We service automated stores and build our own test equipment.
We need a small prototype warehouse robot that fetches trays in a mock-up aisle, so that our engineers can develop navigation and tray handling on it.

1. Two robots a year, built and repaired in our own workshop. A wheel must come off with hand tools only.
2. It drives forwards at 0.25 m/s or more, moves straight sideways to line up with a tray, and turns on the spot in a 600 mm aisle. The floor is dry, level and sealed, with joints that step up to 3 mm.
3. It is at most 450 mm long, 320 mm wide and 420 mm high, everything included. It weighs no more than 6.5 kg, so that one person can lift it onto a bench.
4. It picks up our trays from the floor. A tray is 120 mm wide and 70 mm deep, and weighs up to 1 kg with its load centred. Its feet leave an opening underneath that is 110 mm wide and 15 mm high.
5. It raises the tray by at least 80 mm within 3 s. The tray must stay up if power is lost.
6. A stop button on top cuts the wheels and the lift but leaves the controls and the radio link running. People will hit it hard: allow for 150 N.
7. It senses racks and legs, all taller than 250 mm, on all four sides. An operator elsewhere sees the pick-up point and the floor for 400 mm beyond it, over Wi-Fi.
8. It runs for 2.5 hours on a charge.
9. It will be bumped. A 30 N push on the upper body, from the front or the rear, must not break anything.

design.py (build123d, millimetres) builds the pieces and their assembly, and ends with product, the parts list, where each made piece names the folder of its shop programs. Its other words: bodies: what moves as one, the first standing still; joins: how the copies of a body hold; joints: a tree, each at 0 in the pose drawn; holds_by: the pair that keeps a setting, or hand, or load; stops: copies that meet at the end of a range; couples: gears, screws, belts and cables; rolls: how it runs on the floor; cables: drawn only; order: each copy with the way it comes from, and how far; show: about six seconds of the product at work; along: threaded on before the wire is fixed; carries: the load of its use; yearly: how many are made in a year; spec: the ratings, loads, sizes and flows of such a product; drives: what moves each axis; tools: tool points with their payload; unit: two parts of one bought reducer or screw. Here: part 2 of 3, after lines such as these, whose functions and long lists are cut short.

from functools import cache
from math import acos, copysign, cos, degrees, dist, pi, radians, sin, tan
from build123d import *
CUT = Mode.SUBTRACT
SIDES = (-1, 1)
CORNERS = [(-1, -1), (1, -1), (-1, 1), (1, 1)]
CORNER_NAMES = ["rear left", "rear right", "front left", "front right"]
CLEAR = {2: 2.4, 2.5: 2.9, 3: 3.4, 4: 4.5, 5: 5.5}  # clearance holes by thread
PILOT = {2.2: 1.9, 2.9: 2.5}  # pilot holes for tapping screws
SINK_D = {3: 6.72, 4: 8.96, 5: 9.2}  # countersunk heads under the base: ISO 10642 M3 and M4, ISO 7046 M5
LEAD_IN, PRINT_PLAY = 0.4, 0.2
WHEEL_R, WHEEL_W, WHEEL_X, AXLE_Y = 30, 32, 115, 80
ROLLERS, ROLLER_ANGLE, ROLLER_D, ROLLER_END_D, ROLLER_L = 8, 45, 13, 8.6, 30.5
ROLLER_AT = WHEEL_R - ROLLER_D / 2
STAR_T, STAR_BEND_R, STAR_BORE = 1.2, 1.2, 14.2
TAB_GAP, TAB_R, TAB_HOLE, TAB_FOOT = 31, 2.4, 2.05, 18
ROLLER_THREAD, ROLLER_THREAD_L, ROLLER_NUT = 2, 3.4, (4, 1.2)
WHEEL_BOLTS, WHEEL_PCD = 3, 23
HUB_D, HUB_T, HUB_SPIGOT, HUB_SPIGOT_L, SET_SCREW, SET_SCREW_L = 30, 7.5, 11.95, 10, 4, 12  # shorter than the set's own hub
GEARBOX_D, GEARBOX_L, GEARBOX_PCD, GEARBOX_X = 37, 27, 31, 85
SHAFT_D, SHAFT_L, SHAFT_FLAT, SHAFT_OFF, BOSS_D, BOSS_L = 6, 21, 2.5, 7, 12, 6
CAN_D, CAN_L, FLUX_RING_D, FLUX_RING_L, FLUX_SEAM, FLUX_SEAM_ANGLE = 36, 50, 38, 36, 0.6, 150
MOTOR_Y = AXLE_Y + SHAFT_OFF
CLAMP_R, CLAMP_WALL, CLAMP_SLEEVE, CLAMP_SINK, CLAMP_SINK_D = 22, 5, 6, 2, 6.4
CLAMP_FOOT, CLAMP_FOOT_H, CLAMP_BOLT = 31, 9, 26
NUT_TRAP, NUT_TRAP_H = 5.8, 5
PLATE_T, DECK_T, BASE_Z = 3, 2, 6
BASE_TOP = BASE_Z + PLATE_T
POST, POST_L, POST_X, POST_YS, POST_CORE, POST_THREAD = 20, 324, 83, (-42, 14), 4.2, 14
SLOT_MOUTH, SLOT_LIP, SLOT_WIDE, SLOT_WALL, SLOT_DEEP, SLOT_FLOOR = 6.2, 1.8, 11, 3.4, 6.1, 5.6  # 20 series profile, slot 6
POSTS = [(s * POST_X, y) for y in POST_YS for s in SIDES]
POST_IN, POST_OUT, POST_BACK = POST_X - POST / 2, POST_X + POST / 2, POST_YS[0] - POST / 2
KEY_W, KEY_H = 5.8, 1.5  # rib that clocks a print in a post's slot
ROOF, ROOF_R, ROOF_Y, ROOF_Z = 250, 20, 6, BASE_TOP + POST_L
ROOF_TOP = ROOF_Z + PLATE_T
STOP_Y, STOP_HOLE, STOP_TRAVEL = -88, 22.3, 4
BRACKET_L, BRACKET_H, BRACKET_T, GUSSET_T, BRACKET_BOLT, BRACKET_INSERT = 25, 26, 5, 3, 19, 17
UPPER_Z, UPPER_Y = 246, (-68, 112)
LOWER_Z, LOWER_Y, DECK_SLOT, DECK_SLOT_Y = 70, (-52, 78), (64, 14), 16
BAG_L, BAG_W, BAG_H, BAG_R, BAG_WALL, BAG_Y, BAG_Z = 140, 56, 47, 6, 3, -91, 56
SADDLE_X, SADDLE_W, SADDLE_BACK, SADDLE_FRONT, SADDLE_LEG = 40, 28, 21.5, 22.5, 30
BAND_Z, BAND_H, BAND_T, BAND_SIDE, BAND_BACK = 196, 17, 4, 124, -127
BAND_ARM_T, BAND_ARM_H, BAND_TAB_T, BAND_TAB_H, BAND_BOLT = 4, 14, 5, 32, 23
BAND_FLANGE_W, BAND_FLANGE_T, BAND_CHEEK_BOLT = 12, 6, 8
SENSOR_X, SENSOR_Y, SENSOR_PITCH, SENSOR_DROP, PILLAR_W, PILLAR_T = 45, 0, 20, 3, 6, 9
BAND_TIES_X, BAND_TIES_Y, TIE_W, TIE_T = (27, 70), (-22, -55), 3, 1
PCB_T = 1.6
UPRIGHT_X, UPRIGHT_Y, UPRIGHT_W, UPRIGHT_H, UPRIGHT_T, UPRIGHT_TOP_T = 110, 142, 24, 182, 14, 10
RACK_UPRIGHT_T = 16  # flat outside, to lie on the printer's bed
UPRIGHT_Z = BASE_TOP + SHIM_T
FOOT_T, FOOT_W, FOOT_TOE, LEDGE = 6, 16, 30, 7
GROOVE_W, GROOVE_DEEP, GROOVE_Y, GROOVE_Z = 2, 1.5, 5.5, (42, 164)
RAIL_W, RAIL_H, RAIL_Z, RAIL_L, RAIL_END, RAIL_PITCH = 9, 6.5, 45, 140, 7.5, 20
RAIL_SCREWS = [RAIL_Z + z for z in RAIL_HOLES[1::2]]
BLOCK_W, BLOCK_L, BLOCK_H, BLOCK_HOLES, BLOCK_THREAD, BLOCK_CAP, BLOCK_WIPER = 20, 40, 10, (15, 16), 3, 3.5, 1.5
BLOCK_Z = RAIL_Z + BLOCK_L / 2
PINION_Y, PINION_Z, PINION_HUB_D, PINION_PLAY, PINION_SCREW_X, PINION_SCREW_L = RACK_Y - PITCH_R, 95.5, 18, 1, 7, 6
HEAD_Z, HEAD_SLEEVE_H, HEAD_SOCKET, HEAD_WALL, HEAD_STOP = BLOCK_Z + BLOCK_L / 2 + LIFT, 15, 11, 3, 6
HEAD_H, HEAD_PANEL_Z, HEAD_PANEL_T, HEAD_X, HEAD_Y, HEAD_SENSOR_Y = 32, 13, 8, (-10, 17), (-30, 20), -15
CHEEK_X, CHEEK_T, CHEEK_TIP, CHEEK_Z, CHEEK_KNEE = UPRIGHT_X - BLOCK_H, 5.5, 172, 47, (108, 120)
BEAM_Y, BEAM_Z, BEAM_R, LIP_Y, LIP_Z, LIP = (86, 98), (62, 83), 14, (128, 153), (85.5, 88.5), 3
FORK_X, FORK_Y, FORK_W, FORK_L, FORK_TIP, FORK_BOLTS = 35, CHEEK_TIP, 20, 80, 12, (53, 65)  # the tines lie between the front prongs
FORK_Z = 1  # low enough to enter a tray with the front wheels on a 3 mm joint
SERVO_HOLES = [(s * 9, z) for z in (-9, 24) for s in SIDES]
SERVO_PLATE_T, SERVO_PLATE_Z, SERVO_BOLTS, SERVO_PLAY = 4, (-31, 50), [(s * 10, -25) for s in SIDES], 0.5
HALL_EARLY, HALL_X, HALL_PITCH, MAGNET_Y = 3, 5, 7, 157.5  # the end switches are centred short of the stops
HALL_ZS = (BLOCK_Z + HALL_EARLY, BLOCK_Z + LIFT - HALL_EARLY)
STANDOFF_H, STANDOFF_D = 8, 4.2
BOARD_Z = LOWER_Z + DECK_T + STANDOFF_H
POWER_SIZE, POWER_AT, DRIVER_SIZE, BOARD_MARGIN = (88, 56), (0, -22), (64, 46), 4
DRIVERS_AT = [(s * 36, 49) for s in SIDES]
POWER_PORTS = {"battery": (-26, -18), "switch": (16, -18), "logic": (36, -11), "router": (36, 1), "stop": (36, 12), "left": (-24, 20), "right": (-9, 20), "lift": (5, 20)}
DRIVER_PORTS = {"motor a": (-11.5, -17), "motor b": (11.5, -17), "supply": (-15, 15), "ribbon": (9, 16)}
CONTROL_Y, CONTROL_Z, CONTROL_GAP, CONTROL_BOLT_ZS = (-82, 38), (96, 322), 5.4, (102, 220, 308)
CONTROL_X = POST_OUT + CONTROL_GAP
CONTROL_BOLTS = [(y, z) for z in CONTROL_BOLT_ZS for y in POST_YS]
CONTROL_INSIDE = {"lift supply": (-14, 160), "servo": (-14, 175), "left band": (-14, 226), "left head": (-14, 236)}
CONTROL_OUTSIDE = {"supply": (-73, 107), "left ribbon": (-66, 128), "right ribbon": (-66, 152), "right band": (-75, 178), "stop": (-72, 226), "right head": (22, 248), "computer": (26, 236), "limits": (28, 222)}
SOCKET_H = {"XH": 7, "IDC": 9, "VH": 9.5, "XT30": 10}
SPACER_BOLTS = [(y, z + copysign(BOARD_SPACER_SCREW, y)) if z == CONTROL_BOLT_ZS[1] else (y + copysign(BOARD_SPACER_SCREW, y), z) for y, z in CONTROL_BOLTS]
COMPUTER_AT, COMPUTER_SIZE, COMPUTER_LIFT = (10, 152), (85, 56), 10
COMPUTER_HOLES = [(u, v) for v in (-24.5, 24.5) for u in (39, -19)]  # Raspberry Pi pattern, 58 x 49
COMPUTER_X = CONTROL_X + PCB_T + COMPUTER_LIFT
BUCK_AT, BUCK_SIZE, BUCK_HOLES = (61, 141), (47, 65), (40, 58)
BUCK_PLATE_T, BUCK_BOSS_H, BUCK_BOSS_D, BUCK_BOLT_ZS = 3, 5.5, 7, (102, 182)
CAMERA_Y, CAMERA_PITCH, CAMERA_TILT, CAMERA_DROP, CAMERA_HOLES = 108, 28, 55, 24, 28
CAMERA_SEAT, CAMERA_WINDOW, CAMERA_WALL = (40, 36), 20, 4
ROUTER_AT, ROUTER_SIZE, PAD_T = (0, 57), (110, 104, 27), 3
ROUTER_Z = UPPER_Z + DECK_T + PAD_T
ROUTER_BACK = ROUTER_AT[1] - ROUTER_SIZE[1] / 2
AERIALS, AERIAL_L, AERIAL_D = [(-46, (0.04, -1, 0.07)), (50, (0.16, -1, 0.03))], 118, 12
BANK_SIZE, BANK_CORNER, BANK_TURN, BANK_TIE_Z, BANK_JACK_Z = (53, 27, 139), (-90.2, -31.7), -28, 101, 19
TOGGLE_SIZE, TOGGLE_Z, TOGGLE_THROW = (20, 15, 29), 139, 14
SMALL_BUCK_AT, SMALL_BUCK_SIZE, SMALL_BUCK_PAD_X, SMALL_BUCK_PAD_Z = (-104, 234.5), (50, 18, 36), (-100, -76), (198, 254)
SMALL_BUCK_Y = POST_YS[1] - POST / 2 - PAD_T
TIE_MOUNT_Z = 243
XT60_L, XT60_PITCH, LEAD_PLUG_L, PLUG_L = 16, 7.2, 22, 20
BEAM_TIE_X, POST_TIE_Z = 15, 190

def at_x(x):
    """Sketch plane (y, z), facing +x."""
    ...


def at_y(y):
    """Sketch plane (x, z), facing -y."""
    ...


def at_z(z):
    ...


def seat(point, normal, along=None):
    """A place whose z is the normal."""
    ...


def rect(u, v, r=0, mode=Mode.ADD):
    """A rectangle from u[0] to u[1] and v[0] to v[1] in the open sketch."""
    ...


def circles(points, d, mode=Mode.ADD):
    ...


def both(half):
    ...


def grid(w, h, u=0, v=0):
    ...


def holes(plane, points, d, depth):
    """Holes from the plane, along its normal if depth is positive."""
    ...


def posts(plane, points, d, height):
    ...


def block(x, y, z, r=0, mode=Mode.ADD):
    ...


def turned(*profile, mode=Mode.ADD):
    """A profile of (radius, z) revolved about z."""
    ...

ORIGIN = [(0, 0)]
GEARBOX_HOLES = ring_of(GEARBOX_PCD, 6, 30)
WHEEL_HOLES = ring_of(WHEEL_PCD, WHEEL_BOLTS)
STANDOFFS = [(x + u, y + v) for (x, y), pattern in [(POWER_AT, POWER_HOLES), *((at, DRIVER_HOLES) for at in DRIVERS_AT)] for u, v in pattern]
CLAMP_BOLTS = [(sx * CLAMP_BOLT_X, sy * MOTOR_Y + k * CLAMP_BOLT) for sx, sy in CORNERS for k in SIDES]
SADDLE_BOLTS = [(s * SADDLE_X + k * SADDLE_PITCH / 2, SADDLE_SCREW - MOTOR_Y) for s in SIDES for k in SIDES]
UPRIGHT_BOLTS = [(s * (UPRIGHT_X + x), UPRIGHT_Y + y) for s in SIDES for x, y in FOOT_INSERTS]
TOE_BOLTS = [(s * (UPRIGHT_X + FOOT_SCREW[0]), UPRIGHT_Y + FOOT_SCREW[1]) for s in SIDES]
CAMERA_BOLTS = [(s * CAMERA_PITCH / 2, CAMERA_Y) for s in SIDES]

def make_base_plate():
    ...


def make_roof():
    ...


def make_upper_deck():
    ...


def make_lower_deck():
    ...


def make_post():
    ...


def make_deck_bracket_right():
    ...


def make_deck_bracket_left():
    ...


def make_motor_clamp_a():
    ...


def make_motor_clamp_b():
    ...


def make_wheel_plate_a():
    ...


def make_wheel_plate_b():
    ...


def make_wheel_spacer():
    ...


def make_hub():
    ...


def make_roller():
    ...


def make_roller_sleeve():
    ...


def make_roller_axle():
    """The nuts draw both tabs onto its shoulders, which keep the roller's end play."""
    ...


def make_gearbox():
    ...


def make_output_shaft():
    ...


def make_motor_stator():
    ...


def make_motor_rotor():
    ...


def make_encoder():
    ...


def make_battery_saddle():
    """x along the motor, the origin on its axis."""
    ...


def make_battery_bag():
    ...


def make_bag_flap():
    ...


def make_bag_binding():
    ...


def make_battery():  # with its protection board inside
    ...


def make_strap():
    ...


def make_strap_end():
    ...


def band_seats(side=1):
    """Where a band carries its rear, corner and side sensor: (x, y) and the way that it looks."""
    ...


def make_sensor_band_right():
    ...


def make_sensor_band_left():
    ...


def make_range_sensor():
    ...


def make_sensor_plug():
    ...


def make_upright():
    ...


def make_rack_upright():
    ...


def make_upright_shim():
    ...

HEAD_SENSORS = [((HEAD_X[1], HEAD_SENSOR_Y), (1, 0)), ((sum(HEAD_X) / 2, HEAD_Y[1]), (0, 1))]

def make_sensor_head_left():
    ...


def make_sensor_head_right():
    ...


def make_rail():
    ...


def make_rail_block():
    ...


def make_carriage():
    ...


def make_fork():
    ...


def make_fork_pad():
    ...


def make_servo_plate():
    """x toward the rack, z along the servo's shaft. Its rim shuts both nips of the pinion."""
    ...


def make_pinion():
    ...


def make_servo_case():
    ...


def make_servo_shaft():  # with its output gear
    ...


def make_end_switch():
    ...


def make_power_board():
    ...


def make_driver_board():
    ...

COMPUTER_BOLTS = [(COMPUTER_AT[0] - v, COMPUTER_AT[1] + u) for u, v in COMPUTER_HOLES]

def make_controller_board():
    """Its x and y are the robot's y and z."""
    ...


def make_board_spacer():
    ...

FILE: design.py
def make_converter_plate():
    """The origin is behind the converter's middle; x and y are the robot's x and z."""
    bolts = [(POST_X - BUCK_AT[0], z - BUCK_AT[1]) for z in BUCK_BOLT_ZS]
    with BuildPart() as part:
        with BuildSketch():
            RectangleRounded(*BUCK_SIZE, 3)
            rect([bolts[0][0] + w for w in both(POST / 2)], (bolts[0][1] - 7, bolts[1][1] + 7), 3)
            circles(bolts, CLEAR[4], CUT)
        extrude(amount=BUCK_PLATE_T)
        posts(at_z(BUCK_PLATE_T), grid(*BUCK_HOLES), BUCK_BOSS_D - 0.5, BUCK_BOSS_H)
        holes(at_z(0), grid(*BUCK_HOLES), PILOT[2.9], BUCK_PLATE_T + BUCK_BOSS_H)
    return part.part


CAMERA_FACE = Plane((0, 0, -CAMERA_DROP), (-1, 0, 0), (0, cos(radians(CAMERA_TILT)), -sin(radians(CAMERA_TILT))))


def make_camera_bracket():
    w, h = CAMERA_SEAT
    heel, low, high = [tuple(CAMERA_FACE.from_local_coords((0, v, depth)))[1:] for v, depth in ((-h / 2, -CAMERA_WALL), (-h / 2, 0), (h / 2, 0))]
    with BuildPart() as part:
        with BuildSketch(at_x(-w / 2)):
            Polygon(heel, low, high, (high[0], 0), (heel[0], 0), align=None)
        extrude(amount=w)
        with BuildSketch(CAMERA_FACE):
            rect(both(CAMERA_WINDOW / 2), both(CAMERA_WINDOW / 2))
        extrude(amount=-CAMERA_WINDOW / 2, mode=CUT)
        block(both(CAMERA_WINDOW / 2), (heel[0], 0), (low[1], -CAMERA_WALL), mode=CUT)  # way for the lead
        holes(CAMERA_FACE, grid(CAMERA_HOLES, CAMERA_HOLES), PILOT[2.2], -6)
        holes(at_z(0), [(s * CAMERA_PITCH / 2, 0) for s in SIDES], 4, -8)  # M3 inserts
    return part.part


def make_camera():
    with BuildPart() as part:
        block(both(16), both(16), (0, PCB_T), 1.5)
        block(both(8), both(8), (PCB_T, 7))
        posts(at_z(7), ORIGIN, 14, 11)
        holes(at_z(18), ORIGIN, 8, -1)
        block(both(5), (-4, 0), (-5, 0))  # USB socket
        holes(at_z(0), grid(CAMERA_HOLES, CAMERA_HOLES), 2.4, PCB_T)
    return part.part


RJ45, USB_A, USB_C = (11.7, 7.4, 11), (12, 4.5, 9), (8.3, 2.4, 6)  # each plug's nose: width, height, length
COMPUTER_JACKS = {"network": (17.7, 16, 13.5, 21, RJ45, [6]), "usb a": (-1, 14, 16, 17, USB_A, [4, 12]), "usb b": (-19, 14, 16, 17, USB_A, [4, 12])}  # middle, width, height, depth, plug, its heights
JACK_EDGE, SUPPLY_JACK = -COMPUTER_SIZE[0] / 2 - 2, (31.5, COMPUTER_SIZE[1] / 2 + 1, PCB_T + 1.6)


def make_computer():
    w, h = COMPUTER_SIZE
    with BuildPart() as part:
        block(both(w / 2), both(h / 2), (0, PCB_T), 3)
        holes(at_z(0), COMPUTER_HOLES, 2.7, PCB_T)
        block((3, 19), (-9, 7), (PCB_T, 9))  # processor under its heat sink
        block((-15, 35), (-27, -22), (PCB_T, 10))  # pin header
        u, v, z = SUPPLY_JACK
        block((u - 4.5, u + 4.5), (v - 7.5, v), (PCB_T, 2 * z - PCB_T))
        with BuildSketch(at_y(v)):
            with Locations((u, z)):
                Rectangle(USB_C[0] + 0.1, USB_C[1] + 0.1)
        extrude(amount=USB_C[2], mode=CUT)
    return part.part


def make_computer_sockets():
    with BuildPart() as part:
        block((JACK_EDGE + 4, JACK_EDGE + 15), both(20), (PCB_T, PCB_T + 1))
        for v, w, h, d, nose, heights in COMPUTER_JACKS.values():
            block((JACK_EDGE, JACK_EDGE + d), (v - w / 2, v + w / 2), (PCB_T, PCB_T + h))
            with BuildSketch(at_x(JACK_EDGE)):
                with Locations(*[(v, PCB_T + z) for z in heights]):
                    Rectangle(nose[0] + 0.1, nose[1] + 0.1)
            extrude(amount=nose[2], mode=CUT)
    return part.part


def make_converter():
    with BuildPart() as part:
        block(both(BUCK_SIZE[0] / 2), both(BUCK_SIZE[1] / 2), (0, PCB_T))
        holes(at_z(0), grid(*BUCK_HOLES), 3.2, PCB_T)
        for s in SIDES:  # screw terminals
            block(both(10), (s * 25, s * 32), (PCB_T, 11))
    return part.part


def make_converter_sink():
    with BuildPart() as part:
        block((0, 2), both(23), (0, 22))
        with BuildSketch():
            with GridLocations(0, 4.5, 1, 11):
                Rectangle(10, 1, align=(Align.MIN, Align.CENTER))
        extrude(amount=22)
    return part.part


def make_converter_capacitor():
    with BuildPart() as part:
        turned((0, 0), (4.5, 0), (4.5, 15.5), (4, 16), (0, 16))
    return part.part


def make_converter_choke():
    with BuildPart() as part:
        with BuildSketch(at_x(-5)):
            circles([(0, 10.5)], 22)
            circles([(0, 10.5)], 9, CUT)
            rect(both(11), (-1, 0), mode=CUT)
        extrude(amount=10)
    return part.part


def make_small_converter():
    w, d, h = SMALL_BUCK_SIZE
    with BuildPart() as part:
        block(both(w / 2), (-2, -0.3), both(h / 2))
        for s in SIDES:
            block((s * (w / 2 - 7), s * w / 2), (-d, -2), (-h / 2, h / 2 - 8))
    return part.part


def make_small_converter_choke():
    with BuildPart() as part:
        posts(at_y(-2), [(8, -10)], 14, 10)
        holes(at_y(-2), [(8, -10)], 6, 10)
    return part.part


def make_small_converter_terminal():
    top = SMALL_BUCK_SIZE[2] / 2 - 1
    with BuildPart() as part:
        block((-8, 4), (-13, -2), (top - 9, top))
        holes(at_y(-13), [(-2 + s * 2.5, top - 4) for s in SIDES], 3.5, -3)  # its two screws
    return part.part


def make_converter_pad():
    """Keeps the router converter's solder side off the post."""
    with BuildPart() as part:
        block(SMALL_BUCK_PAD_X, (0, PAD_T), SMALL_BUCK_PAD_Z)
    return part.part


def make_tape_wrap():
    w, d, h = SMALL_BUCK_SIZE
    with BuildPart() as part:
        block(both(w / 2 + 0.3), (-d - 0.3, 0), (-9, h / 2 - 9))
        block(both(w / 2), (-d, -0.3), (-9, h / 2 - 9), mode=CUT)
    return part.part


ROUTER_JACKS = [-28 + 14 * k for k in range(5)]
ROUTER_SUPPLY = (ROUTER_JACKS[-1] + 11, 12)


def make_router():
    w, d, h = ROUTER_SIZE
    with BuildPart() as part:
        block(both(w / 2), both(d / 2), (0, h), 5)
        chamfer(part.faces().sort_by(Axis.Z)[-1].edges(), 2)
        block((ROUTER_JACKS[0] - 7, ROUTER_JACKS[-1] + 7), (-d / 2, 14 - d / 2), (9, 22), mode=CUT)
        holes(at_y(-d / 2), [ROUTER_SUPPLY], 5.6, -9)  # supply socket
    return part.part


def make_router_sockets():
    back = -ROUTER_SIZE[1] / 2
    with BuildPart() as part:
        block((ROUTER_JACKS[0] - 7, ROUTER_JACKS[-1] + 7), (back, back + 14), (9, 22))
        with BuildSketch(at_y(back)):
            for x in ROUTER_JACKS:
                rect((x - 5.9, x + 5.9), (10.5, 18))
                rect((x - 2.5, x + 2.5), (18, 20.5))
        extrude(amount=-11, mode=CUT)
    return part.part


def make_aerial():
    with BuildPart() as part:
        turned((0, 0), (3, 0), (3, 3), (5, 5), (5, 20), (0, 20))
        with BuildSketch(at_z(20)):
            RegularPolygon(AERIAL_D / 2 + 1, 6)
        extrude(amount=AERIAL_L - 20)
    return part.part


def make_router_pad():
    with BuildPart() as part:
        block((5, 35), (-85, 40), (0, PAD_T))
        block((-35, -5), (-40, 40), (0, PAD_T))
        block((-5, 5), (20, 40), (0, PAD_T))
    return part.part


def make_network_plug():
    with BuildPart() as part:
        block(both(RJ45[0] / 2), both(RJ45[1] / 2), (-RJ45[2], 8))
        turned((0, 8), (3.7, 8), (2.8, PLUG_L), (0, PLUG_L))
    return part.part


def usb_plug(nose):
    w, h, length = nose
    with BuildPart() as part:
        block(both(w / 2), both(h / 2), (-length, 0))
        block(both(w / 2 + 1.5), both(h / 2 + 1.4), (0, PLUG_L - 6), 1.5)
        turned((0, PLUG_L - 6), (2.6, PLUG_L - 6), (2.3, PLUG_L), (0, PLUG_L))
    return part.part


def make_usb_plug():
    return usb_plug(USB_A)


def make_supply_plug():
    return usb_plug(USB_C)


def make_barrel_plug():
    with BuildPart() as part:
        turned((0, -9), (2.75, -9), (2.75, 0), (4, 0), (4, 12), (2, PLUG_L), (0, PLUG_L))
    return part.part


def make_power_bank():
    w, d, h = BANK_SIZE
    with BuildPart() as part:
        block((-w, 0), (0, d), (0, h), 2)
        chamfer(part.faces().sort_by(Axis.Z)[-1].edges(), 1)
        with BuildSketch(at_y(0)):  # the face's cap stands back above a curved seam
            with BuildLine():
                seam = ThreePointArc((-w, h - 7), (-w / 2, h - 15), (0, h - 7))
                Polyline(seam @ 1, (0, h), (-w, h), seam @ 0)
            make_face()
        extrude(amount=-0.8, mode=CUT)
        with BuildSketch(at_x(0)):  # USB socket
            with Locations((d / 2, BANK_JACK_Z)):
                Rectangle(USB_A[1] + 0.1, USB_A[0] + 0.1)
        extrude(amount=-USB_A[2], mode=CUT)
    return part.part


def make_stop_collar():
    with BuildPart() as part:
        turned((4, -16), (11, -16), (11, 0), (13.5, 0), (13.5, 14), (4, 14))
    return part.part


def make_stop_head():
    with BuildPart() as part:
        with BuildSketch(Plane.XZ):
            with BuildLine():
                crown = ThreePointArc((0, 28), (7, 27.9), (14, 27.6))
                step = Polyline(crown @ 1, (14.5, 27), (18, 27))
                rim = ThreePointArc(step @ 1, (20, 24.5), (18, 22))
                Polyline(rim @ 1, (15, 21), (15, 7), (13.6, 7), (13.6, 14 + STOP_TRAVEL), (3.95, 14 + STOP_TRAVEL), (3.95, -16), (6, -16), (6, -18), (0, -18), crown @ 0)
            make_face()
        revolve(axis=Axis.Z)
    return part.part


def make_stop_contacts():
    with BuildPart() as part:
        block(both(15), both(15), (-15, 0), 2)
        block(both(13), both(13), (-40, -15), 1)
        block(both(0.6), both(14), (-40, -26), mode=CUT)
        holes(at_z(0), ORIGIN, 22, -14)  # M22 x 1
        holes(at_z(-14), ORIGIN, 14, -7)
        holes(at_y(-13), [(s * 7, -33) for s in SIDES], 5, -3)
    return part.part


def make_toggle_switch():
    """z along its bush, x up."""
    deep, w, h = TOGGLE_SIZE
    with BuildPart() as part:
        block(both(h / 2), both(w / 2), (-deep, 0))
        with BuildSketch():
            RegularPolygon(7, 6, major_radius=False)
        extrude(amount=2.5)
        posts(at_z(0), ORIGIN, 12, 10)
        with BuildSketch(at_y(2.55)):  # the lever's gate
            Polygon((-2.55, 4), (-2.55, 0), (2.55, 0), (2.55, 4), (4.5, 10), (-4.5, 10), align=None)
        extrude(amount=5.1, mode=CUT)
    return part.part


def make_toggle_lever():
    with BuildPart() as part:
        Sphere(2.5)
        turned((0, 0), (1.6, 0), (2.6, 21), (1.6, 23), (0, 23))
    return part.part


def make_tie_mount():
    with BuildPart() as part:
        block(both(9.5), both(9.5), (0, 1.5), 1)
        block(both(4), both(4), (1.5, 4.5))
        block(both(4), both(2), (1.5, 3), mode=CUT)
    return part.part


def make_xt60_plug():
    with BuildPart() as part:
        with BuildSketch():
            Polygon((-8, -4), (5.5, -4), (8, -1.5), (8, 1.5), (5.5, 4), (-8, 4), align=None)
            circles([(s * XT60_PITCH / 2, 0) for s in SIDES], 4, CUT)
        extrude(amount=XT60_L / 2, both=True)
    return part.part


def make_balance_plug():
    with BuildPart() as part:
        block(both(6.2), both(2.5), (0, 8))
    return part.part


def make_spare_plug():
    with BuildPart() as part:
        block(both(5.4), both(2), (0, 7.5))
        holes(at_z(7.5), [(2.5 * (k - 1.5), 0) for k in range(4)], 1.2, -4)
    return part.part


def make_lead_plug():
    with BuildPart() as part:  # a mated pair with its latch
        block(both(4), both(3), both(LEAD_PLUG_L / 2), 0.8)
        block(both(1.5), (3, 5), (-6, 6))
    return part.part


def tie(*corners):
    """A cable tie drawn round these corners, with its head at the first."""
    with BuildPart() as part:
        with BuildSketch(at_z(-TIE_W / 2)):
            Polygon(*corners, align=None)
            offset(amount=TIE_T)
            with Locations(corners[0]):
                Rectangle(6, 6)
            Polygon(*corners, align=None, mode=CUT)
        extrude(amount=TIE_W)
    return part.part


BANK_AT = Pos(*BANK_CORNER, BASE_TOP) * Rot(0, 0, BANK_TURN)


def make_band_tie():
    return tie((BAND_FLANGE_W, 0), (BAND_FLANGE_W, BAND_FLANGE_T), (PILLAR_T, BAND_H), (0, BAND_H), (0, 0))


def make_switch_tie():
    half = POST / 2
    return tie((half, -half - TOGGLE_SIZE[1]), (half, half), (-half, half), (-half, -half - TOGGLE_SIZE[1]))


def make_bank_tie():
    w, d, _ = BANK_SIZE
    a, b, c = [tuple((BANK_AT * Pos(p)).position)[:2] for p in ((-w, 0), (-w, d), (0, d))]
    return tie(a, (-POST_OUT, POST_BACK), (-POST_IN, POST_BACK), (-POST_IN, POST_BACK + POST), c, b)


def make_beam_tie():
    top = BEAM_Z[1] + 2
    return tie((BEAM_Y[1], top), (BEAM_Y[0], top), (BEAM_Y[0], BEAM_Z[0]), (BEAM_Y[1], BEAM_Z[0]))


def make_post_tie():
    half = POST / 2
    return tie((-half - 2, -half), (half, -half), (half, half), (-half - 2, half))


def make_converter_tie():
    w, d, _ = SMALL_BUCK_SIZE
    x, y, face = SMALL_BUCK_AT[0], SMALL_BUCK_Y, POST_YS[1] - POST / 2
    return tie((x + w / 2, y - d), (-POST_IN, face), (-POST_IN, face + POST), (-POST_OUT, face + POST), (x - w / 2, y), (x - w / 2, y - d))


# Standard parts

COUNTERSUNK = ("ISO10642", "ISO7046")
HEADS = {"ISO4762": {3: (5.5, 3)}, "ISO7380": {3: (5.7, 1.65)}, **{kind: {d: (w, (w - d) / 2) for d, w in SINK_D.items()} for kind in COUNTERSUNK},
         "ISO7045": {2.5: (5, 2.1), 3: (5.6, 2.4), 4: (8, 3.1), 5: (9.5, 3.7)}, "TAPPING": {2.2: (4.2, 1.8), 2.9: (5.5, 2.4)}}


@cache
def make_screw(name):
    kind, size = name.split()
    d, length = map(float, size.lstrip("M").split("x"))
    (w, h), r = HEADS[kind][d], d / 2
    crown = {"ISO4762": [(w / 2, 0.9 * h), (0.45 * w, h)], "ISO7380": [(w / 2, 0.15 * h), (0.45 * w, 0.4 * h), (0.2 * w, h)]}.get(kind, [(w / 2, 0.45 * h), (0.3 * w, h)])
    tip = [(0.1 * d, -length), (r, 0.8 * d - length)] if kind == "TAPPING" else [(0.38 * d, -length), (r, 0.12 * d - length)]
    head = [(r, -h), (w / 2, 0), (0, 0)] if kind in COUNTERSUNK else [(r, 0), (w / 2, 0), *crown, (0, h)]
    with BuildPart() as part:
        turned((0, -length), *tip, *head)
        with BuildSketch(at_z(head[-1][1])):
            if kind in ("ISO4762", "ISO7380", "ISO10642"):
                RegularPolygon((0.4 if kind == "ISO4762" else 0.31) * d, 6, major_radius=False)
            else:
                Rectangle(0.5 * w, 0.12 * w)
                Rectangle(0.12 * w, 0.5 * w)
        extrude(amount=-0.55 * h, mode=CUT)
    return part.part


def make_set_screw(d, length):
    with BuildPart() as part:
        turned((0, -length), (0.38 * d, -length), (d / 2, 0.12 * d - length), (d / 2, 0), (0, 0))
        with BuildSketch():
            RegularPolygon(d / 4, 6, major_radius=False)
        extrude(amount=-0.6 * d, mode=CUT)
    return part.part


def make_nut(d, flats, h, collar=0):
    with BuildPart() as part:
        with BuildSketch():
            RegularPolygon(flats / 2, 6, major_radius=False)
        extrude(amount=h)
        if collar:
            posts(at_z(h), ORIGIN, 0.95 * flats, collar)
        holes(at_z(0), ORIGIN, d, h + collar)
    return part.part


@cache
def make_insert(d, length):
    with BuildPart() as part:
        turned((d / 2, 0), (d / 2 + 0.5, 0), (d / 2 + 0.5, -length), (d / 2, -length))
    return part.part


def make_slot_nut():
    """Its sprung ball presses on the slot's floor, so that it stays where it is pushed."""
    flank = [(KEY_W / 2, -0.6), (KEY_W / 2, -SLOT_LIP), (5, -SLOT_LIP), (5, -SLOT_WALL), (3.4, -5)]
    with BuildPart() as part:
        with BuildSketch(at_x(-5)):
            Polygon(*flank, *[(-y, z) for y, z in reversed(flank)], align=None)
        extrude(amount=12)
        holes(at_z(0), ORIGIN, 4, -5)
        with Locations((4.5, 0, 1.45 - SLOT_DEEP)):
            Sphere(1.48)
    return part.part


def make_standoff():
    with BuildPart() as part:
        posts(at_z(0), ORIGIN, STANDOFF_D, DECK_T + STANDOFF_H)
        holes(at_z(0), ORIGIN, 3, DECK_T + STANDOFF_H)
    return part.part


def make_slot_grommet():
    length, width = DECK_SLOT
    with BuildPart() as part:
        with BuildSketch(at_z(-1), at_z(DECK_T)):
            SlotOverall(length + 4, width + 4)
        extrude(amount=1)
        with BuildSketch():
            SlotOverall(length, width)
        extrude(amount=DECK_T)
        with BuildSketch(at_z(-1)):
            SlotOverall(length - 3, width - 3)
        extrude(amount=DECK_T + 2, mode=CUT)
    return part.part


def make_magnet():
    with BuildPart() as part:
        posts(at_z(0), ORIGIN, 6, 3)
    return part.part


# Places

UP, DOWN, FORE, AFT, RIGHT, LEFT = (0, 0, 1), (0, 0, -1), (0, 1, 0), (0, -1, 0), (1, 0, 0), (-1, 0, 0)
FLIP = Rot(180, 0, 0)
HANDS = [-sx * sy for sx, sy in CORNERS]  # the top rollers point at the robot's middle
MOTORS = [seat((sx * GEARBOX_X, sy * MOTOR_Y, WHEEL_R), (sx, 0, 0), (0, -sy, 0)) for sx, sy in CORNERS]
WHEELS = [seat((sx * WHEEL_X, sy * AXLE_Y, WHEEL_R), (sx, 0, 0), DOWN) for sx, sy in CORNERS]
HUBS = [w * Pos(0, 0, -WHEEL_W / 2) for w in WHEELS]
ROLLER_SEATS = [w * Rot(0, 0, k * 360 / ROLLERS) * Pos(ROLLER_AT, 0, 0) * Rot(-hand * ROLLER_ANGLE, 0, 0) for w, hand in zip(WHEELS, HANDS) for k in range(ROLLERS)]
PLATE_SEATS = {hand: [w * turn * Pos(0, 0, -WHEEL_W / 2) for w, h in zip(WHEELS, HANDS) if h == hand for turn in (Location(), FLIP)] for hand in SIDES}
BRACKETS = [Pos(s * POST_IN, y, z) * Rot(0, 0, 90 - 90 * s) for z in (LOWER_Z, UPPER_Z) for y in POST_YS for s in SIDES]
BRACKET_SEATS = [b * seat((0, 0, -BRACKET_BOLT), LEFT, UP) for b in BRACKETS]
BUCK_SEATS = [seat((POST_X, POST_BACK, z), AFT, UP) for z in BUCK_BOLT_ZS]
BAND_SEATS = [seat((s * POST_X, POST_BACK, BAND_Z + BAND_BOLT), AFT, UP) for s in SIDES] + [seat((s * POST_IN, POST_YS[0], BAND_Z + BAND_CHEEK_BOLT), (-s, 0, 0), UP) for s in SIDES]
CONTROL_SEATS = [seat((POST_OUT, y, z), RIGHT, UP if y < 0 else DOWN) for y, z in CONTROL_BOLTS]
BOARD_SPACERS = [place * Rot(0, 0, 90 * (z == CONTROL_BOLT_ZS[1])) for place, (_, z) in zip(CONTROL_SEATS, CONTROL_BOLTS)]  # the middle pair lies along the posts
SLOT_SEATS = BRACKET_SEATS + BUCK_SEATS + BAND_SEATS + CONTROL_SEATS
UPRIGHTS = [Pos(s * UPRIGHT_X, UPRIGHT_Y, 0) * Rot(0, 0, 90 - 90 * s) for s in SIDES]
SERVO = seat((CHEEK_X, PINION_Y, PINION_Z), RIGHT, FORE)
FORK_SEATS = [seat((s * FORK_X, FORK_Y, z), FORE) for s in SIDES for z in FORK_BOLTS]
FORKS = [Pos(s * FORK_X, FORK_Y, FORK_Z) for s in SIDES]
PINION_SCREW = SERVO * seat((0, SHAFT_FLAT + PINION_SCREW_L, PINION_SCREW_X), FORE)
HALLS = [seat((UPRIGHT_X + HALL_X, UPRIGHT_Y + UPRIGHT_W / 2, z), FORE, RIGHT) for z in HALL_ZS]
SENSOR_SPOTS = [((x, y, BAND_Z + BAND_H - SENSOR_DROP), look) for s in SIDES for (x, y), look in band_seats(s)]
SENSOR_SPOTS += [((s * (UPRIGHT_X + x), UPRIGHT_Y + y, HEAD_Z + HEAD_H - SENSOR_DROP), (s * u, v)) for s in SIDES for (x, y), (u, v) in HEAD_SENSORS]
SENSORS = [seat(point, (u, v, 0), (-v, u, 0)) for point, (u, v) in SENSOR_SPOTS]
BAND_TIES = [seat((s * x, BAND_BACK, BAND_Z), RIGHT, FORE) for s in SIDES for x in BAND_TIES_X] + [seat((s * BAND_SIDE, y, BAND_Z), (0, s, 0), (-s, 0, 0)) for s in SIDES for y in BAND_TIES_Y]
CONTROL = seat((CONTROL_X, 0, 0), RIGHT, FORE)
COMPUTER = seat((COMPUTER_X, *COMPUTER_AT), RIGHT, UP)
BUCK_PLATE = seat((BUCK_AT[0], POST_BACK, BUCK_AT[1]), AFT, RIGHT)
BUCK = BUCK_PLATE * Pos(0, 0, BUCK_PLATE_T + BUCK_BOSS_H)
SMALL_BUCK = Pos(SMALL_BUCK_AT[0], SMALL_BUCK_Y, SMALL_BUCK_AT[1])
ROUTER = Pos(*ROUTER_AT, ROUTER_Z)
CAMERA = Pos(0, CAMERA_Y, ROOF_Z) * Location(CAMERA_FACE)
BAG = Pos(0, BAG_Y, BAG_Z)
TOGGLE = seat((-POST_OUT, POST_BACK - TOGGLE_SIZE[1] / 2, TOGGLE_Z), LEFT, UP)
TOGGLE_PIVOT = TOGGLE * Pos(0, 0, 2.5)
COMPUTER_PORTS = {name: COMPUTER * seat((JACK_EDGE, v, PCB_T + heights[-1]), LEFT, FORE) for name, (v, *_, heights) in COMPUTER_JACKS.items()}
NETWORK_PLUGS = [seat((ROUTER_JACKS[1], ROUTER_BACK, ROUTER_Z + 14.25), AFT, RIGHT), COMPUTER_PORTS["network"]]
USB_PLUGS = [BANK_AT * seat((0, BANK_SIZE[1] / 2, BANK_JACK_Z), RIGHT, UP), COMPUTER_PORTS["usb b"]]
SUPPLY_PLUG = COMPUTER * seat(SUPPLY_JACK, FORE, RIGHT)
BARREL_PLUG = seat((ROUTER_SUPPLY[0], ROUTER_BACK, ROUTER_Z + ROUTER_SUPPLY[1]), AFT, RIGHT)
XT60_PLUGS = [((-33, -88, 163), (0.8, 0.6, 0), UP), ((-66, -84, 148), (0.8, 0, -0.6), (0.6, 0, 0.8)), ((-44, -88, 180), FORE, UP)]
LEAD_PLUGS = [((112, -78, 267), (0.25, -0.4, -0.9), (0, 0.9, -0.4)), ((66, -98, 325), (0.95, 0.3, 0), (-0.3, 0.95, 0))]
BALANCE_PLUG = ((-114, -108, 101), (0, -0.6, -0.8), RIGHT)
SPARE_PLUGS = [((87, -110, 188), (0.5, 0, -0.87), (0.87, 0, 0.5)), ((93, -108, 174), DOWN, RIGHT)]

SCREWS = {"Wheel bolt": "ISO4762 M3x40", "Gearbox screw": "ISO7380 M3x6", "Clamp screw": "ISO10642 M3x12", "Saddle screw": "ISO10642 M3x8",
          "Post screw": "ISO7046 M5x12", "Roof screw": "ISO7045 M5x12", "Bracket screw": "ISO7045 M4x10", "Band screw": "ISO7045 M4x10", "Tab screw": "ISO7045 M4x8", "Controller screw": "ISO7045 M4x12",
          "Deck screw": "ISO7045 M3x6", "Board screw": "ISO7045 M3x6", "Computer screw": "ISO7045 M2.5x6", "Upright screw": "ISO10642 M4x16", "Toe screw": "ISO10642 M4x20",
          "Rail screw": "ISO4762 M3x8", "Block screw": "ISO4762 M3x8", "Fork screw": "ISO7380 M3x8", "Servo plate screw": "ISO7380 M3x8", "Servo screw": "ISO7380 M3x8",
          "Camera bracket screw": "ISO7380 M3x8", "Sensor screw": "TAPPING 2.9x9.5", "Head screw": "TAPPING 2.9x9.5", "Converter screw": "TAPPING 2.9x9.5",
          "Camera screw": "TAPPING 2.2x6.5", "End switch screw": "TAPPING 2.2x6.5", "Spacer screw": "TAPPING 2.2x6.5"}


def placed(piece, places):
    return [place * piece for place in places]


def screws(name, places, lift=0):
    return [place * Pos(0, 0, lift) * make_screw(SCREWS[name]) for place in places]


def on(places, points, z=0):
    return [place * Pos(u, v, z) for place in places for u, v in points]


def below(points):
    return [Pos(x, y, BASE_Z) * FLIP for x, y in points]


if __name__ == "__main__":
    here = [Location()]
    assembly = Compound(children=[
        Pos(0, 0, BASE_Z) * make_base_plate(),  # Base plate-1
        *placed(make_post(), on(here, POSTS, BASE_TOP)),  # Post
        Pos(0, 0, ROOF_Z) * make_roof(),  # Roof-1
        *screws("Post screw", below(POSTS)),  # Post screw
        *screws("Roof screw", on(here, POSTS, ROOF_TOP)),  # Roof screw
        *placed(make_slot_nut(), SLOT_SEATS),  # Slot nut
        *placed(make_deck_bracket_left(), BRACKETS[0::2]),  # Deck bracket left
        *placed(make_deck_bracket_right(), BRACKETS[1::2]),  # Deck bracket right
        *screws("Bracket screw", BRACKET_SEATS, BRACKET_T),  # Bracket screw
        *placed(make_insert(3, 4), on(BRACKETS, [(-BRACKET_INSERT, 0)])),  # Bracket insert
        Pos(0, 0, LOWER_Z) * make_lower_deck(),  # Lower deck-1
        Pos(0, 0, UPPER_Z) * make_upper_deck(),  # Upper deck-1
        *screws("Deck screw", on(BRACKETS, [(-BRACKET_INSERT, 0)], DECK_T)),  # Deck screw
        *placed(make_motor_clamp_a(), [m for m, hand in zip(MOTORS, HANDS) if hand < 0]),  # Motor clamp A
        *placed(make_motor_clamp_b(), [m for m, hand in zip(MOTORS, HANDS) if hand > 0]),  # Motor clamp B
        *screws("Clamp screw", below(CLAMP_BOLTS)),  # Clamp screw
        *placed(make_nut(3, 5.5, 2.4, 1.6), [Pos(x, y, BASE_TOP + CLAMP_FOOT_H - NUT_TRAP_H) for x, y in CLAMP_BOLTS]),  # Clamp nut
        *placed(make_gearbox(), MOTORS),  # Gearbox
        *placed(make_output_shaft(), [w * Pos(0, 0, GEARBOX_X - WHEEL_X) for w in WHEELS]),  # Output shaft
        *placed(make_motor_stator(), on(MOTORS, ORIGIN, -GEARBOX_L)),  # Motor stator
        *placed(make_motor_rotor(), on(MOTORS, ORIGIN, -GEARBOX_L)),  # Motor rotor
        *placed(make_encoder(), on(MOTORS, ORIGIN, -GEARBOX_L - CAN_L)),  # Encoder
        *screws("Gearbox screw", on(MOTORS, GEARBOX_HOLES, CLAMP_WALL - CLAMP_SINK)),  # Gearbox screw
        *placed(make_hub(), HUBS),  # Hub
        *placed(make_set_screw(SET_SCREW, SET_SCREW_L), [h * seat((-SHAFT_FLAT - SET_SCREW_L, 0, -HUB_T / 2), LEFT) for h in HUBS]),  # Set screw
        *placed(make_wheel_plate_a(), PLATE_SEATS[-1]),  # Wheel plate A
        *placed(make_wheel_plate_b(), PLATE_SEATS[1]),  # Wheel plate B
        *placed(make_wheel_spacer(), WHEELS),  # Wheel spacer
        *screws("Wheel bolt", on(WHEELS, WHEEL_HOLES, WHEEL_W / 2)),  # Wheel bolt
        *placed(make_roller(), ROLLER_SEATS),  # Roller
        *placed(make_roller_sleeve(), ROLLER_SEATS),  # Roller sleeve
        *placed(make_roller_axle(), ROLLER_SEATS),  # Roller axle
        *placed(make_nut(ROLLER_THREAD, *ROLLER_NUT), [r * turn * Pos(0, 0, TAB_GAP / 2 + STAR_T) * Rot(0, 0, 30) for r in ROLLER_SEATS for turn in (Location(), FLIP)]),  # Roller nut
        *placed(make_battery_saddle(), [Pos(s * SADDLE_X, -MOTOR_Y, WHEEL_R) for s in SIDES]),  # Battery saddle
        *placed(make_insert(3, 6), [Pos(x, y, BASE_TOP) * FLIP for x, y in SADDLE_BOLTS]),  # Saddle insert
        *screws("Saddle screw", below(SADDLE_BOLTS)),  # Saddle screw
        BAG * make_battery(),  # Battery-1
        BAG * make_battery_bag(),  # Battery bag-1
        BAG * make_bag_binding(),  # Bag binding-1
        BAG * make_bag_flap(),  # Bag flap-1
        *placed(make_strap(), on([BAG], [(s * SADDLE_X, 0) for s in SIDES])),  # Strap
        BAG * Pos(SADDLE_X, 0, 0) * make_strap_end(),  # Strap end-1
        *placed(make_upright_shim(), [Pos(-UPRIGHT_X, UPRIGHT_Y, UPRIGHT_Z) * Rot(0, 180, 0), Pos(UPRIGHT_X, UPRIGHT_Y, BASE_TOP)]),  # Upright shim
        Pos(-UPRIGHT_X, UPRIGHT_Y, UPRIGHT_Z) * make_upright(),  # Upright-1
        Pos(UPRIGHT_X, UPRIGHT_Y, UPRIGHT_Z) * make_rack_upright(),  # Rack upright-1
        *placed(make_insert(4, 8), [Pos(x, y, UPRIGHT_Z) * FLIP for x, y in UPRIGHT_BOLTS]),  # Foot insert
        *screws("Upright screw", below(UPRIGHT_BOLTS)),  # Upright screw
        *screws("Toe screw", below(TOE_BOLTS)),  # Toe screw
        *placed(make_nut(4, 7, 3.2, 1.8), on(here, TOE_BOLTS, UPRIGHT_Z + FOOT_T)),  # Toe nut
        *placed(make_insert(3, 6), [u * seat((0, 0, z), LEFT) for u in UPRIGHTS for z in RAIL_SCREWS]),  # Rail insert
        *placed(make_rail(), on(UPRIGHTS, ORIGIN, RAIL_Z)),  # Rail
        *placed(make_rail_block(), on(UPRIGHTS, ORIGIN, BLOCK_Z)),  # Rail block
        *screws("Rail screw", [u * seat((0, 0, z), LEFT) for u in UPRIGHTS for z in RAIL_SCREWS], RAIL_H - 3.5),  # Rail screw
        Location() * make_carriage(),  # Carriage-1
        *screws("Block screw", [u * seat((-BLOCK_H, y, z), LEFT) for u in UPRIGHTS for y, z in grid(*BLOCK_HOLES, 0, BLOCK_Z)], CHEEK_T),  # Block screw
        seat((CHEEK_X, MAGNET_Y, BLOCK_Z), LEFT) * make_magnet(),  # Magnet-1
        *placed(make_fork(), FORKS),  # Fork
        *placed(make_fork_pad(), on(FORKS, ORIGIN, PLATE_T)),  # Fork pad
        *placed(make_insert(3, 6), FORK_SEATS),  # Fork insert
        *screws("Fork screw", FORK_SEATS, PLATE_T),  # Fork screw
        SERVO * make_servo_plate(),  # Servo plate-1
        *placed(make_insert(3, 4), on([SERVO], SERVO_BOLTS)),  # Servo plate insert
        *screws("Servo plate screw", on([SERVO], SERVO_BOLTS, SERVO_PLATE_T)),  # Servo plate screw
        SERVO * make_servo_case(),  # Servo case-1
        SERVO * make_servo_shaft(),  # Servo shaft-1
        *screws("Servo screw", on([SERVO], SERVO_HOLES, SERVO_PLATE_T)),  # Servo screw
        SERVO * Pos(0, 0, PINION_PLAY) * make_pinion(),  # Pinion-1
        PINION_SCREW * make_insert(3, 4),  # Pinion insert-1
        PINION_SCREW * make_set_screw(3, PINION_SCREW_L),  # Pinion screw-1
        *placed(make_end_switch(), HALLS),  # End switch

        *screws("End switch screw", on(HALLS, [(0, k * HALL_PITCH / 2) for k in SIDES], PCB_T)),  # End switch screw
        Pos(-UPRIGHT_X, UPRIGHT_Y, HEAD_Z) * make_sensor_head_left(),  # Sensor head left-1
        Pos(UPRIGHT_X, UPRIGHT_Y, HEAD_Z) * make_sensor_head_right(),  # Sensor head right-1
        *screws("Head screw", [u * seat((t + PRINT_PLAY, 0, HEAD_Z + HEAD_SOCKET / 2), RIGHT) for u, t in zip(UPRIGHTS, (UPRIGHT_TOP_T, RACK_UPRIGHT_T))], HEAD_WALL),  # Head screw
        Pos(0, 0, BAND_Z) * make_sensor_band_left(),  # Sensor band left-1
        Pos(0, 0, BAND_Z) * make_sensor_band_right(),  # Sensor band right-1
        *screws("Band screw", BAND_SEATS, BAND_TAB_T),  # Band screw
        *placed(make_range_sensor(), SENSORS),  # Range sensor
        *placed(make_sensor_plug(), SENSORS),  # Sensor plug
        *screws("Sensor screw", on(SENSORS, [(k * SENSOR_PITCH / 2, 0) for k in SIDES], PCB_T)),  # Sensor screw
        *placed(make_band_tie(), BAND_TIES),  # Band tie
        *placed(make_standoff(), on(here, STANDOFFS, LOWER_Z)),  # Standoff
        Pos(0, DECK_SLOT_Y, LOWER_Z) * make_slot_grommet(),  # Slot grommet-1
        Pos(*POWER_AT, BOARD_Z) * make_power_board(),  # Power board-1
        *placed(make_driver_board(), on(here, DRIVERS_AT, BOARD_Z)),  # Driver board
        *screws("Board screw", on(here, STANDOFFS, BOARD_Z + PCB_T)),  # Board screw
        *placed(make_board_spacer(), BOARD_SPACERS),  # Board spacer
        CONTROL * make_controller_board(),  # Controller board-1
        *screws("Spacer screw", on([CONTROL], SPACER_BOLTS, PCB_T)),  # Spacer screw
        *screws("Controller screw", CONTROL_SEATS, CONTROL_GAP + PCB_T),  # Controller screw
        *placed(make_nut(2.5, 4.7, COMPUTER_LIFT), on([CONTROL], COMPUTER_BOLTS, PCB_T)),  # Computer standoff
        COMPUTER * make_computer(),  # Computer-1
        COMPUTER * make_computer_sockets(),  # Computer sockets-1
        *screws("Computer screw", [p * FLIP for p in on([CONTROL], COMPUTER_BOLTS)] + on([COMPUTER], COMPUTER_HOLES, PCB_T)),  # Computer screw
        BUCK_PLATE * make_converter_plate(),  # Converter plate-1
        *screws("Tab screw", BUCK_SEATS, BUCK_PLATE_T),  # Tab screw
        BUCK * make_converter(),  # Converter-1
        *placed(make_converter_sink(), [BUCK * Rot(0, 0, a) * Pos(13, 0, PCB_T) for a in (0, 180)]),  # Converter sink
        *placed(make_converter_capacitor(), on([BUCK], grid(11, 11, 0, -13), PCB_T)),  # Converter capacitor
        BUCK * Pos(0, 11, PCB_T) * make_converter_choke(),  # Converter choke-1
        *screws("Converter screw", on([BUCK], grid(*BUCK_HOLES), PCB_T)),  # Converter screw
        SMALL_BUCK * make_small_converter(),  # Router converter-1
        SMALL_BUCK * make_small_converter_choke(),  # Router converter choke-1
        SMALL_BUCK * make_small_converter_terminal(),  # Router converter terminal-1
        Pos(0, SMALL_BUCK_Y, 0) * make_converter_pad(),  # Converter pad-1
        SMALL_BUCK * make_tape_wrap(),  # Tape wrap-1
        Pos(0, 0, SMALL_BUCK_AT[1] - SMALL_BUCK_SIZE[2] / 2 + TIE_W / 2) * make_converter_tie(),  # Converter tie-1
        Pos(*ROUTER_AT, UPPER_Z + DECK_T) * make_router_pad(),  # Router pad-1
        ROUTER * make_router(),  # Router-1
        ROUTER * make_router_sockets(),  # Router sockets-1
        *placed(make_aerial(), [seat((x, ROUTER_BACK - 0.2, ROUTER_Z + 14), way) for x, way in AERIALS]),  # Aerial
        *placed(make_network_plug(), NETWORK_PLUGS),  # Network plug
        *placed(make_usb_plug(), USB_PLUGS),  # USB plug
        SUPPLY_PLUG * make_supply_plug(),  # Supply plug-1
        BARREL_PLUG * make_barrel_plug(),  # Barrel plug-1
        seat((BEAM_TIE_X, 0, 0), RIGHT, FORE) * make_beam_tie(),  # Beam tie-1
        Pos(*POSTS[-1], POST_TIE_Z) * make_post_tie(),  # Post tie-1
        BANK_AT * make_power_bank(),  # Power bank-1
        Pos(0, 0, BANK_TIE_Z) * make_bank_tie(),  # Bank tie-1
        *placed(make_xt60_plug(), [seat(*plug) for plug in XT60_PLUGS]),  # XT60 plug
        seat(*LEAD_PLUGS[0]) * make_lead_plug(),  # Lead plug-1
        seat(*LEAD_PLUGS[1]) * make_lead_plug(),  # Roof plug-1
        seat(*BALANCE_PLUG) * make_balance_plug(),  # Balance plug-1
        *placed(make_spare_plug(), [seat(*plug) for plug in SPARE_PLUGS]),  # Spare plug
        TOGGLE * make_toggle_switch(),  # Main switch-1
        TOGGLE_PIVOT * Rot(0, -TOGGLE_THROW, 0) * make_toggle_lever(),  # Switch lever-1
        *placed(make_switch_tie(), [Pos(-POST_X, POST_YS[0], TOGGLE_Z + k * 11) for k in SIDES]),  # Switch tie
        seat((-POST_X, POST_BACK, TIE_MOUNT_Z), AFT, UP) * make_tie_mount(),  # Tie mount-1
        Pos(0, STOP_Y, ROOF_TOP) * make_stop_collar(),  # Stop collar-1
        Pos(0, STOP_Y, ROOF_TOP) * make_stop_head(),  # Stop head-1
        Pos(0, STOP_Y, ROOF_Z) * make_stop_contacts(),  # Stop contacts-1
        Pos(0, CAMERA_Y, ROOF_Z) * make_camera_bracket(),  # Camera bracket-1
        *placed(make_insert(3, 6), on(here, CAMERA_BOLTS, ROOF_Z)),  # Camera insert
        *screws("Camera bracket screw", on(here, CAMERA_BOLTS, ROOF_TOP)),  # Camera bracket screw
        CAMERA * make_camera(),  # Camera-1
        *screws("Camera screw", on([CAMERA], grid(CAMERA_HOLES, CAMERA_HOLES), PCB_T)),  # Camera screw
    ])


# The product

def of(piece, *numbers):
    return [f"{piece}-{n}" for n in numbers]


def run(piece, count, group=0):
    """The copies of one group, where each group has so many."""
    return of(piece, *range(group * count + 1, (group + 1) * count + 1))


def put(copies, way=None, travel=30, **more):
    step = {"put": [copies] if isinstance(copies, str) else copies, **more}
    return {**step, "from": list(way), "travel": travel} if way else step


def group(name, *steps):
    return {"group": name, "steps": list(steps)}


def axis_of(place, local=UP):
    return [round(v, 5) for v in (place * Pos(local)).position - place.position]


def point_of(place, local=(0, 0, 0)):
    return [round(v, 3) for v in (place * Pos(local)).position]


def back(way):
    return [-v for v in way]


def tapped(d, pitch, points, z0, z1, male=False):
    return [{"male": male, "d": d, "pitch": pitch, "from": [u, v, z0], "to": [u, v, z1]} for u, v in points]


def made(folder, material, finish, **more):
    return {"folder": folder, "material": material, "finish": finish, **more}


def bought(name, finish, material, grams, **more):
    return {"bought": name, "finish": finish, "material": material, "grams": grams, **more}


def hand_of(k):
    return "A" if HANDS[k] < 0 else "B"


def wheel_plates(k):
    return run(f"Wheel plate {hand_of(k)}", 2, k // 2)


def gearmotor(k):
    return [f"{piece}-{k + 1}" for piece in ("Gearbox", "Output shaft", "Motor stator", "Motor rotor", "Encoder")]


def drive_steps(k):
    out = axis_of(MOTORS[k])
    return [group(f"{CORNER_NAMES[k]} drive", put(gearmotor(k)), put(f"Motor clamp {hand_of(k)}-{k // 2 + 1}", out, 35), put(run("Gearbox screw", 6, k), out, 10), put(run("Clamp nut", 2, k), UP, 40)),
            put(f"@{CORNER_NAMES[k]} drive", UP, 50), put(run("Clamp screw", 2, k), DOWN, 15)]


def wheel_steps(k):
    out = axis_of(WHEELS[k])
    wheel = [*wheel_plates(k), f"Wheel spacer-{k + 1}", *run("Roller", ROLLERS, k), *run("Roller sleeve", ROLLERS, k), *run("Roller axle", ROLLERS, k), *run("Roller nut", 2 * ROLLERS, k)]
    return [group(f"{CORNER_NAMES[k]} wheel", put(f"Hub-{k + 1}"), put(wheel, out, 25), put(run("Wheel bolt", WHEEL_BOLTS, k), out, 45)),
            put(f"@{CORNER_NAMES[k]} wheel", out, 45), put(f"Set screw-{k + 1}", UP, 30)]


def bracket_steps(n):
    inward = axis_of(BRACKET_SEATS[n - 1])
    name = f"Deck bracket {'left' if n % 2 else 'right'}-{(n + 1) // 2}"
    return [group(f"bracket {n}", put(name), put(f"Bracket insert-{n}", UP, 8)), put(f"@bracket {n}", inward, 10), put(f"Bracket screw-{n}", path=[[30 * v for v in inward], [0, 0, ROOF_TOP - BRACKETS[n - 1].position.Z + BRACKET_H]])]


def upright_steps(k, name):
    inward = axis_of(UPRIGHTS[k], LEFT)
    first, *others = run("Rail screw", 3, k)
    steps = [put(name), put(run("Foot insert", 2, k), DOWN, 12), put(run("Rail insert", 3, k), inward, 15), put([f"Rail-{k + 1}", f"Rail block-{k + 1}"], inward, 15), put(others, inward, 15),
             put(first, inward, 15, aside={f"Rail block-{k + 1}": [0, 0, BLOCK_L]})]
    if k == 1:
        steps += [put(run("End switch", 2), FORE, 15), put(run("End switch screw", 4), FORE, 15)]
    return [group(f"upright {k + 1}", *steps), put(f"Upright shim-{k + 1}", UP, 10), put(f"@upright {k + 1}", UP, 30), put(run("Upright screw", 2, k), DOWN, 20), put(f"Toe screw-{k + 1}", DOWN, 25), put(f"Toe nut-{k + 1}", UP, 10)]


def sensor_steps(*numbers):
    return [step for n in numbers for step in (put([f"Range sensor-{n}", f"Sensor plug-{n}"], axis_of(SENSORS[n - 1]), 20), put(run("Sensor screw", 2, n - 1), axis_of(SENSORS[n - 1]), 15))]


def lead(d, finish, *points):
    """A cable through these points; a point that rides on the carriage begins with that body's name."""
    spots = [Vector(p[-3:]) for p in points]
    ways = [(b - a).normalized() for a, b in zip(spots, spots[1:])]
    ways = [(a + b).normalized() for a, b in zip([ways[0], *ways], [*ways, ways[-1]])]
    return {"d": d, "finish": f"{finish} plastic", "through": [[p[0] if len(p) > 3 else "frame", [round(v, 2) for v in s], [round(v, 3) for v in w]] for p, s, w in zip(points, spots, ways)]}


def strands(d, finishes, *points, across=RIGHT):
    """Wires side by side; a point may end in the way that they lie across from there on, or in the step between them."""
    rows = []
    for p in points:
        body, p = (p[:1], p[1:]) if isinstance(p[0], str) else ((), p)
        across = Vector(p[3] if len(p) > 3 else across)
        rows.append((body, Vector(p[:3]), across.normalized() * max(d, across.length)))
        across = across.normalized()
    return [lead(d, finish, *[(*body, *(p + step * (k - (len(finishes) - 1) / 2))) for body, p, step in rows]) for k, finish in enumerate(finishes)]


def socket(board, port, height, rise=14):
    """The point over a socket on the lower deck, and its mouth."""
    x, y, z = board[0] + port[0], board[1] + port[1], BOARD_Z + PCB_T + height
    return (x, y, z + rise), (x, y, z)


def power(name, height=SOCKET_H["VH"], rise=14):
    return socket(POWER_AT, POWER_PORTS[name], height, rise)


def control(name, height=SOCKET_H["XH"], rise=7):
    if name in CONTROL_INSIDE:
        return [(CONTROL_X - h, *CONTROL_INSIDE[name]) for h in (height + rise, height)]
    return [(CONTROL_X + PCB_T + h, *CONTROL_OUTSIDE[name]) for h in (height + rise, height)]


def plug(n, rise=3):
    """Where the wires leave a range sensor's plug."""
    return [tuple(point_of(SENSORS[n - 1], (0, SENSOR_DROP + 1.35, -z))) for z in (14, 14 + rise)]


def hall_plug(n):
    """Where the wires leave an end switch's plug."""
    return [tuple(point_of(HALLS[n], (-6.5, 0, PCB_T + z))) for z in (5, 7)]


def mouth(inline, end, half, pitch, rise):
    """The point before one end of a plug pair that hangs in a lead, and that end."""
    centre, way, across = (Vector(v) for v in inline)
    return [(*(centre + way.normalized() * end * t), tuple(across.normalized() * pitch)) for t in (half + rise, half)]


def tail(place, rise=8):
    """Where a cable leaves its moulded plug, and the point beyond."""
    return [tuple(point_of(place, (0, 0, PLUG_L + t))) for t in (0, rise)]


def xt60(n, end):
    return mouth(XT60_PLUGS[n], end, XT60_L / 2, XT60_PITCH, 7)


def lead_plug(n, end):
    return mouth(LEAD_PLUGS[n], end, LEAD_PLUG_L / 2, 2.5, 5)


def motor_leads(k):
    sx, sy = CORNERS[k]
    port = socket(DRIVERS_AT[sx > 0], DRIVER_PORTS["motor a" if sx * sy > 0 else "motor b"], SOCKET_H["XH"], 8)
    x = sx * (22 if sy < 0 else 8)
    way = [(sx * 4.5, sy * (MOTOR_Y - 21), WHEEL_R), (sx * 5, sy * (MOTOR_Y - 36), WHEEL_R), (x, DECK_SLOT_Y + sy * 4, 52), (x, DECK_SLOT_Y, LOWER_Z), (x, DECK_SLOT_Y, 92), ((x + port[0][0]) / 2, 23, 107), *port]
    return strands(1.6, ["red", "black", "yellow"], *way)


LEFT_BAND_WAY = [(-14, -113, 196), (-4, -98, 178), (12, -58, 186), (42, -20, 212), (70, -14, 225)]
LEFT_HEAD_WAY = [(-106, 108, 214), (-109, 98, 188), (-114, 90, 156), (-115, 74, 152), (-115, 44, 186), (-109, 20, 205), (-105, 0, 206), (-88, -14, 207), (-66, -14, 222), (-40, -14, 236), (40, -14, 236)]
GROOVE_LEAD = (UPRIGHT_X + RACK_UPRIGHT_T - 0.5, UPRIGHT_Y + GROOVE_Y)
LIMITS_WAY = [(131, 140, 177), (130, 110, 180), (126, 70, 198), (121, 40, 219)]
SPARE_WAYS = [[(90, -103, 193), (104, -94, 190), (116, -86, 183)], [(98, -102, 183), (110, -94, 182), (118, -84, 178)]]
SINK_TOP = BUCK_AT[1] + BUCK_SIZE[1] / 2


def shifted(way, by):
    return [tuple(Vector(p) + Vector(by)) for p in way]


# Rails.  Pack, 11.1 V 5 Ah, which cuts itself off at 20 A: XT60 -> power board (15 A fuse) -> main switch -> switched rail.
#   All three XT60 pairs carry the pack's plus and minus the same way round, so no wrong pairing shorts it; the main switch's lead has a plug of the other gender.
#   Motor rail, 11.1 V 15 A: switched rail -> 16 A relay, whose coil is fed through the stop button's closed contact (black cable).
#     -> two driver boards (red and black pairs, 4.8 A each at most) and, by a 2 A resettable fuse and the controller board, the lift servo (0.8 A at stall).
#   A second 2 A resettable fuse on the switched rail guards the thin leads to the stop button and both converters (1.1 A together).
#   Logic rail, 5 V 3 A: switched rail -> converter -> controller board; its regulator gives 3.3 V to encoders, range sensors and end switches.
#   Router, 9 V 0.6 A: switched rail -> router converter.  Computer and camera, 5 V 3 A: power bank, by USB.
# Wheel motors: one DRV8871 bridge each (3.6 A, with its own dead time), by the six-core motor lead (3 A contacts), which also carries the encoder; no brakes.
#   The bridge limits the current to 2.4 A, in a reversal too, and coasts with its inputs low; a 1.1 A resettable fuse in each lead frees a jammed motor.
#   Bridge inputs and encoder phases reach the controller by the two ribbons.
# Lift servo, with its driver and Hall feedback inside: five-core lead to the controller. Its worm locks itself, so the load stays up when the rail is cut.
# End switches: on the driven side, they sense the carriage's magnet across 2 mm, without touch; one analogue input of the controller tells them apart.
# Range sensors: one channel each of the controller's two I2C switches, by the band and head harnesses.
# Stop button: opens the relay, which cuts the motor rail; its second contact tells the controller, which waits for a fresh start.
CABLES = [
    # pack, balance lead and main switch
    *strands(3, ["#e8452c", "black"], (-75, -84, 88, FORE), (-87, -84, 97), (-86, -88, 120), (-70, -104, 148, UP), *xt60(0, -1)),
    *strands(3, ["#e8452c", "black"], *xt60(0, 1)[::-1], (-13, -62, 153, (-1, 0, 1)), (-20, -44, 126, LEFT), *power("battery", SOCKET_H["XT30"])),
    *strands(1.4, ["red", "black"], (-75, -100, 93), (-84, -100, 98, FORE), (-98, -98, 112), (-110, -102, 109, RIGHT), BALANCE_PLUG[0]),
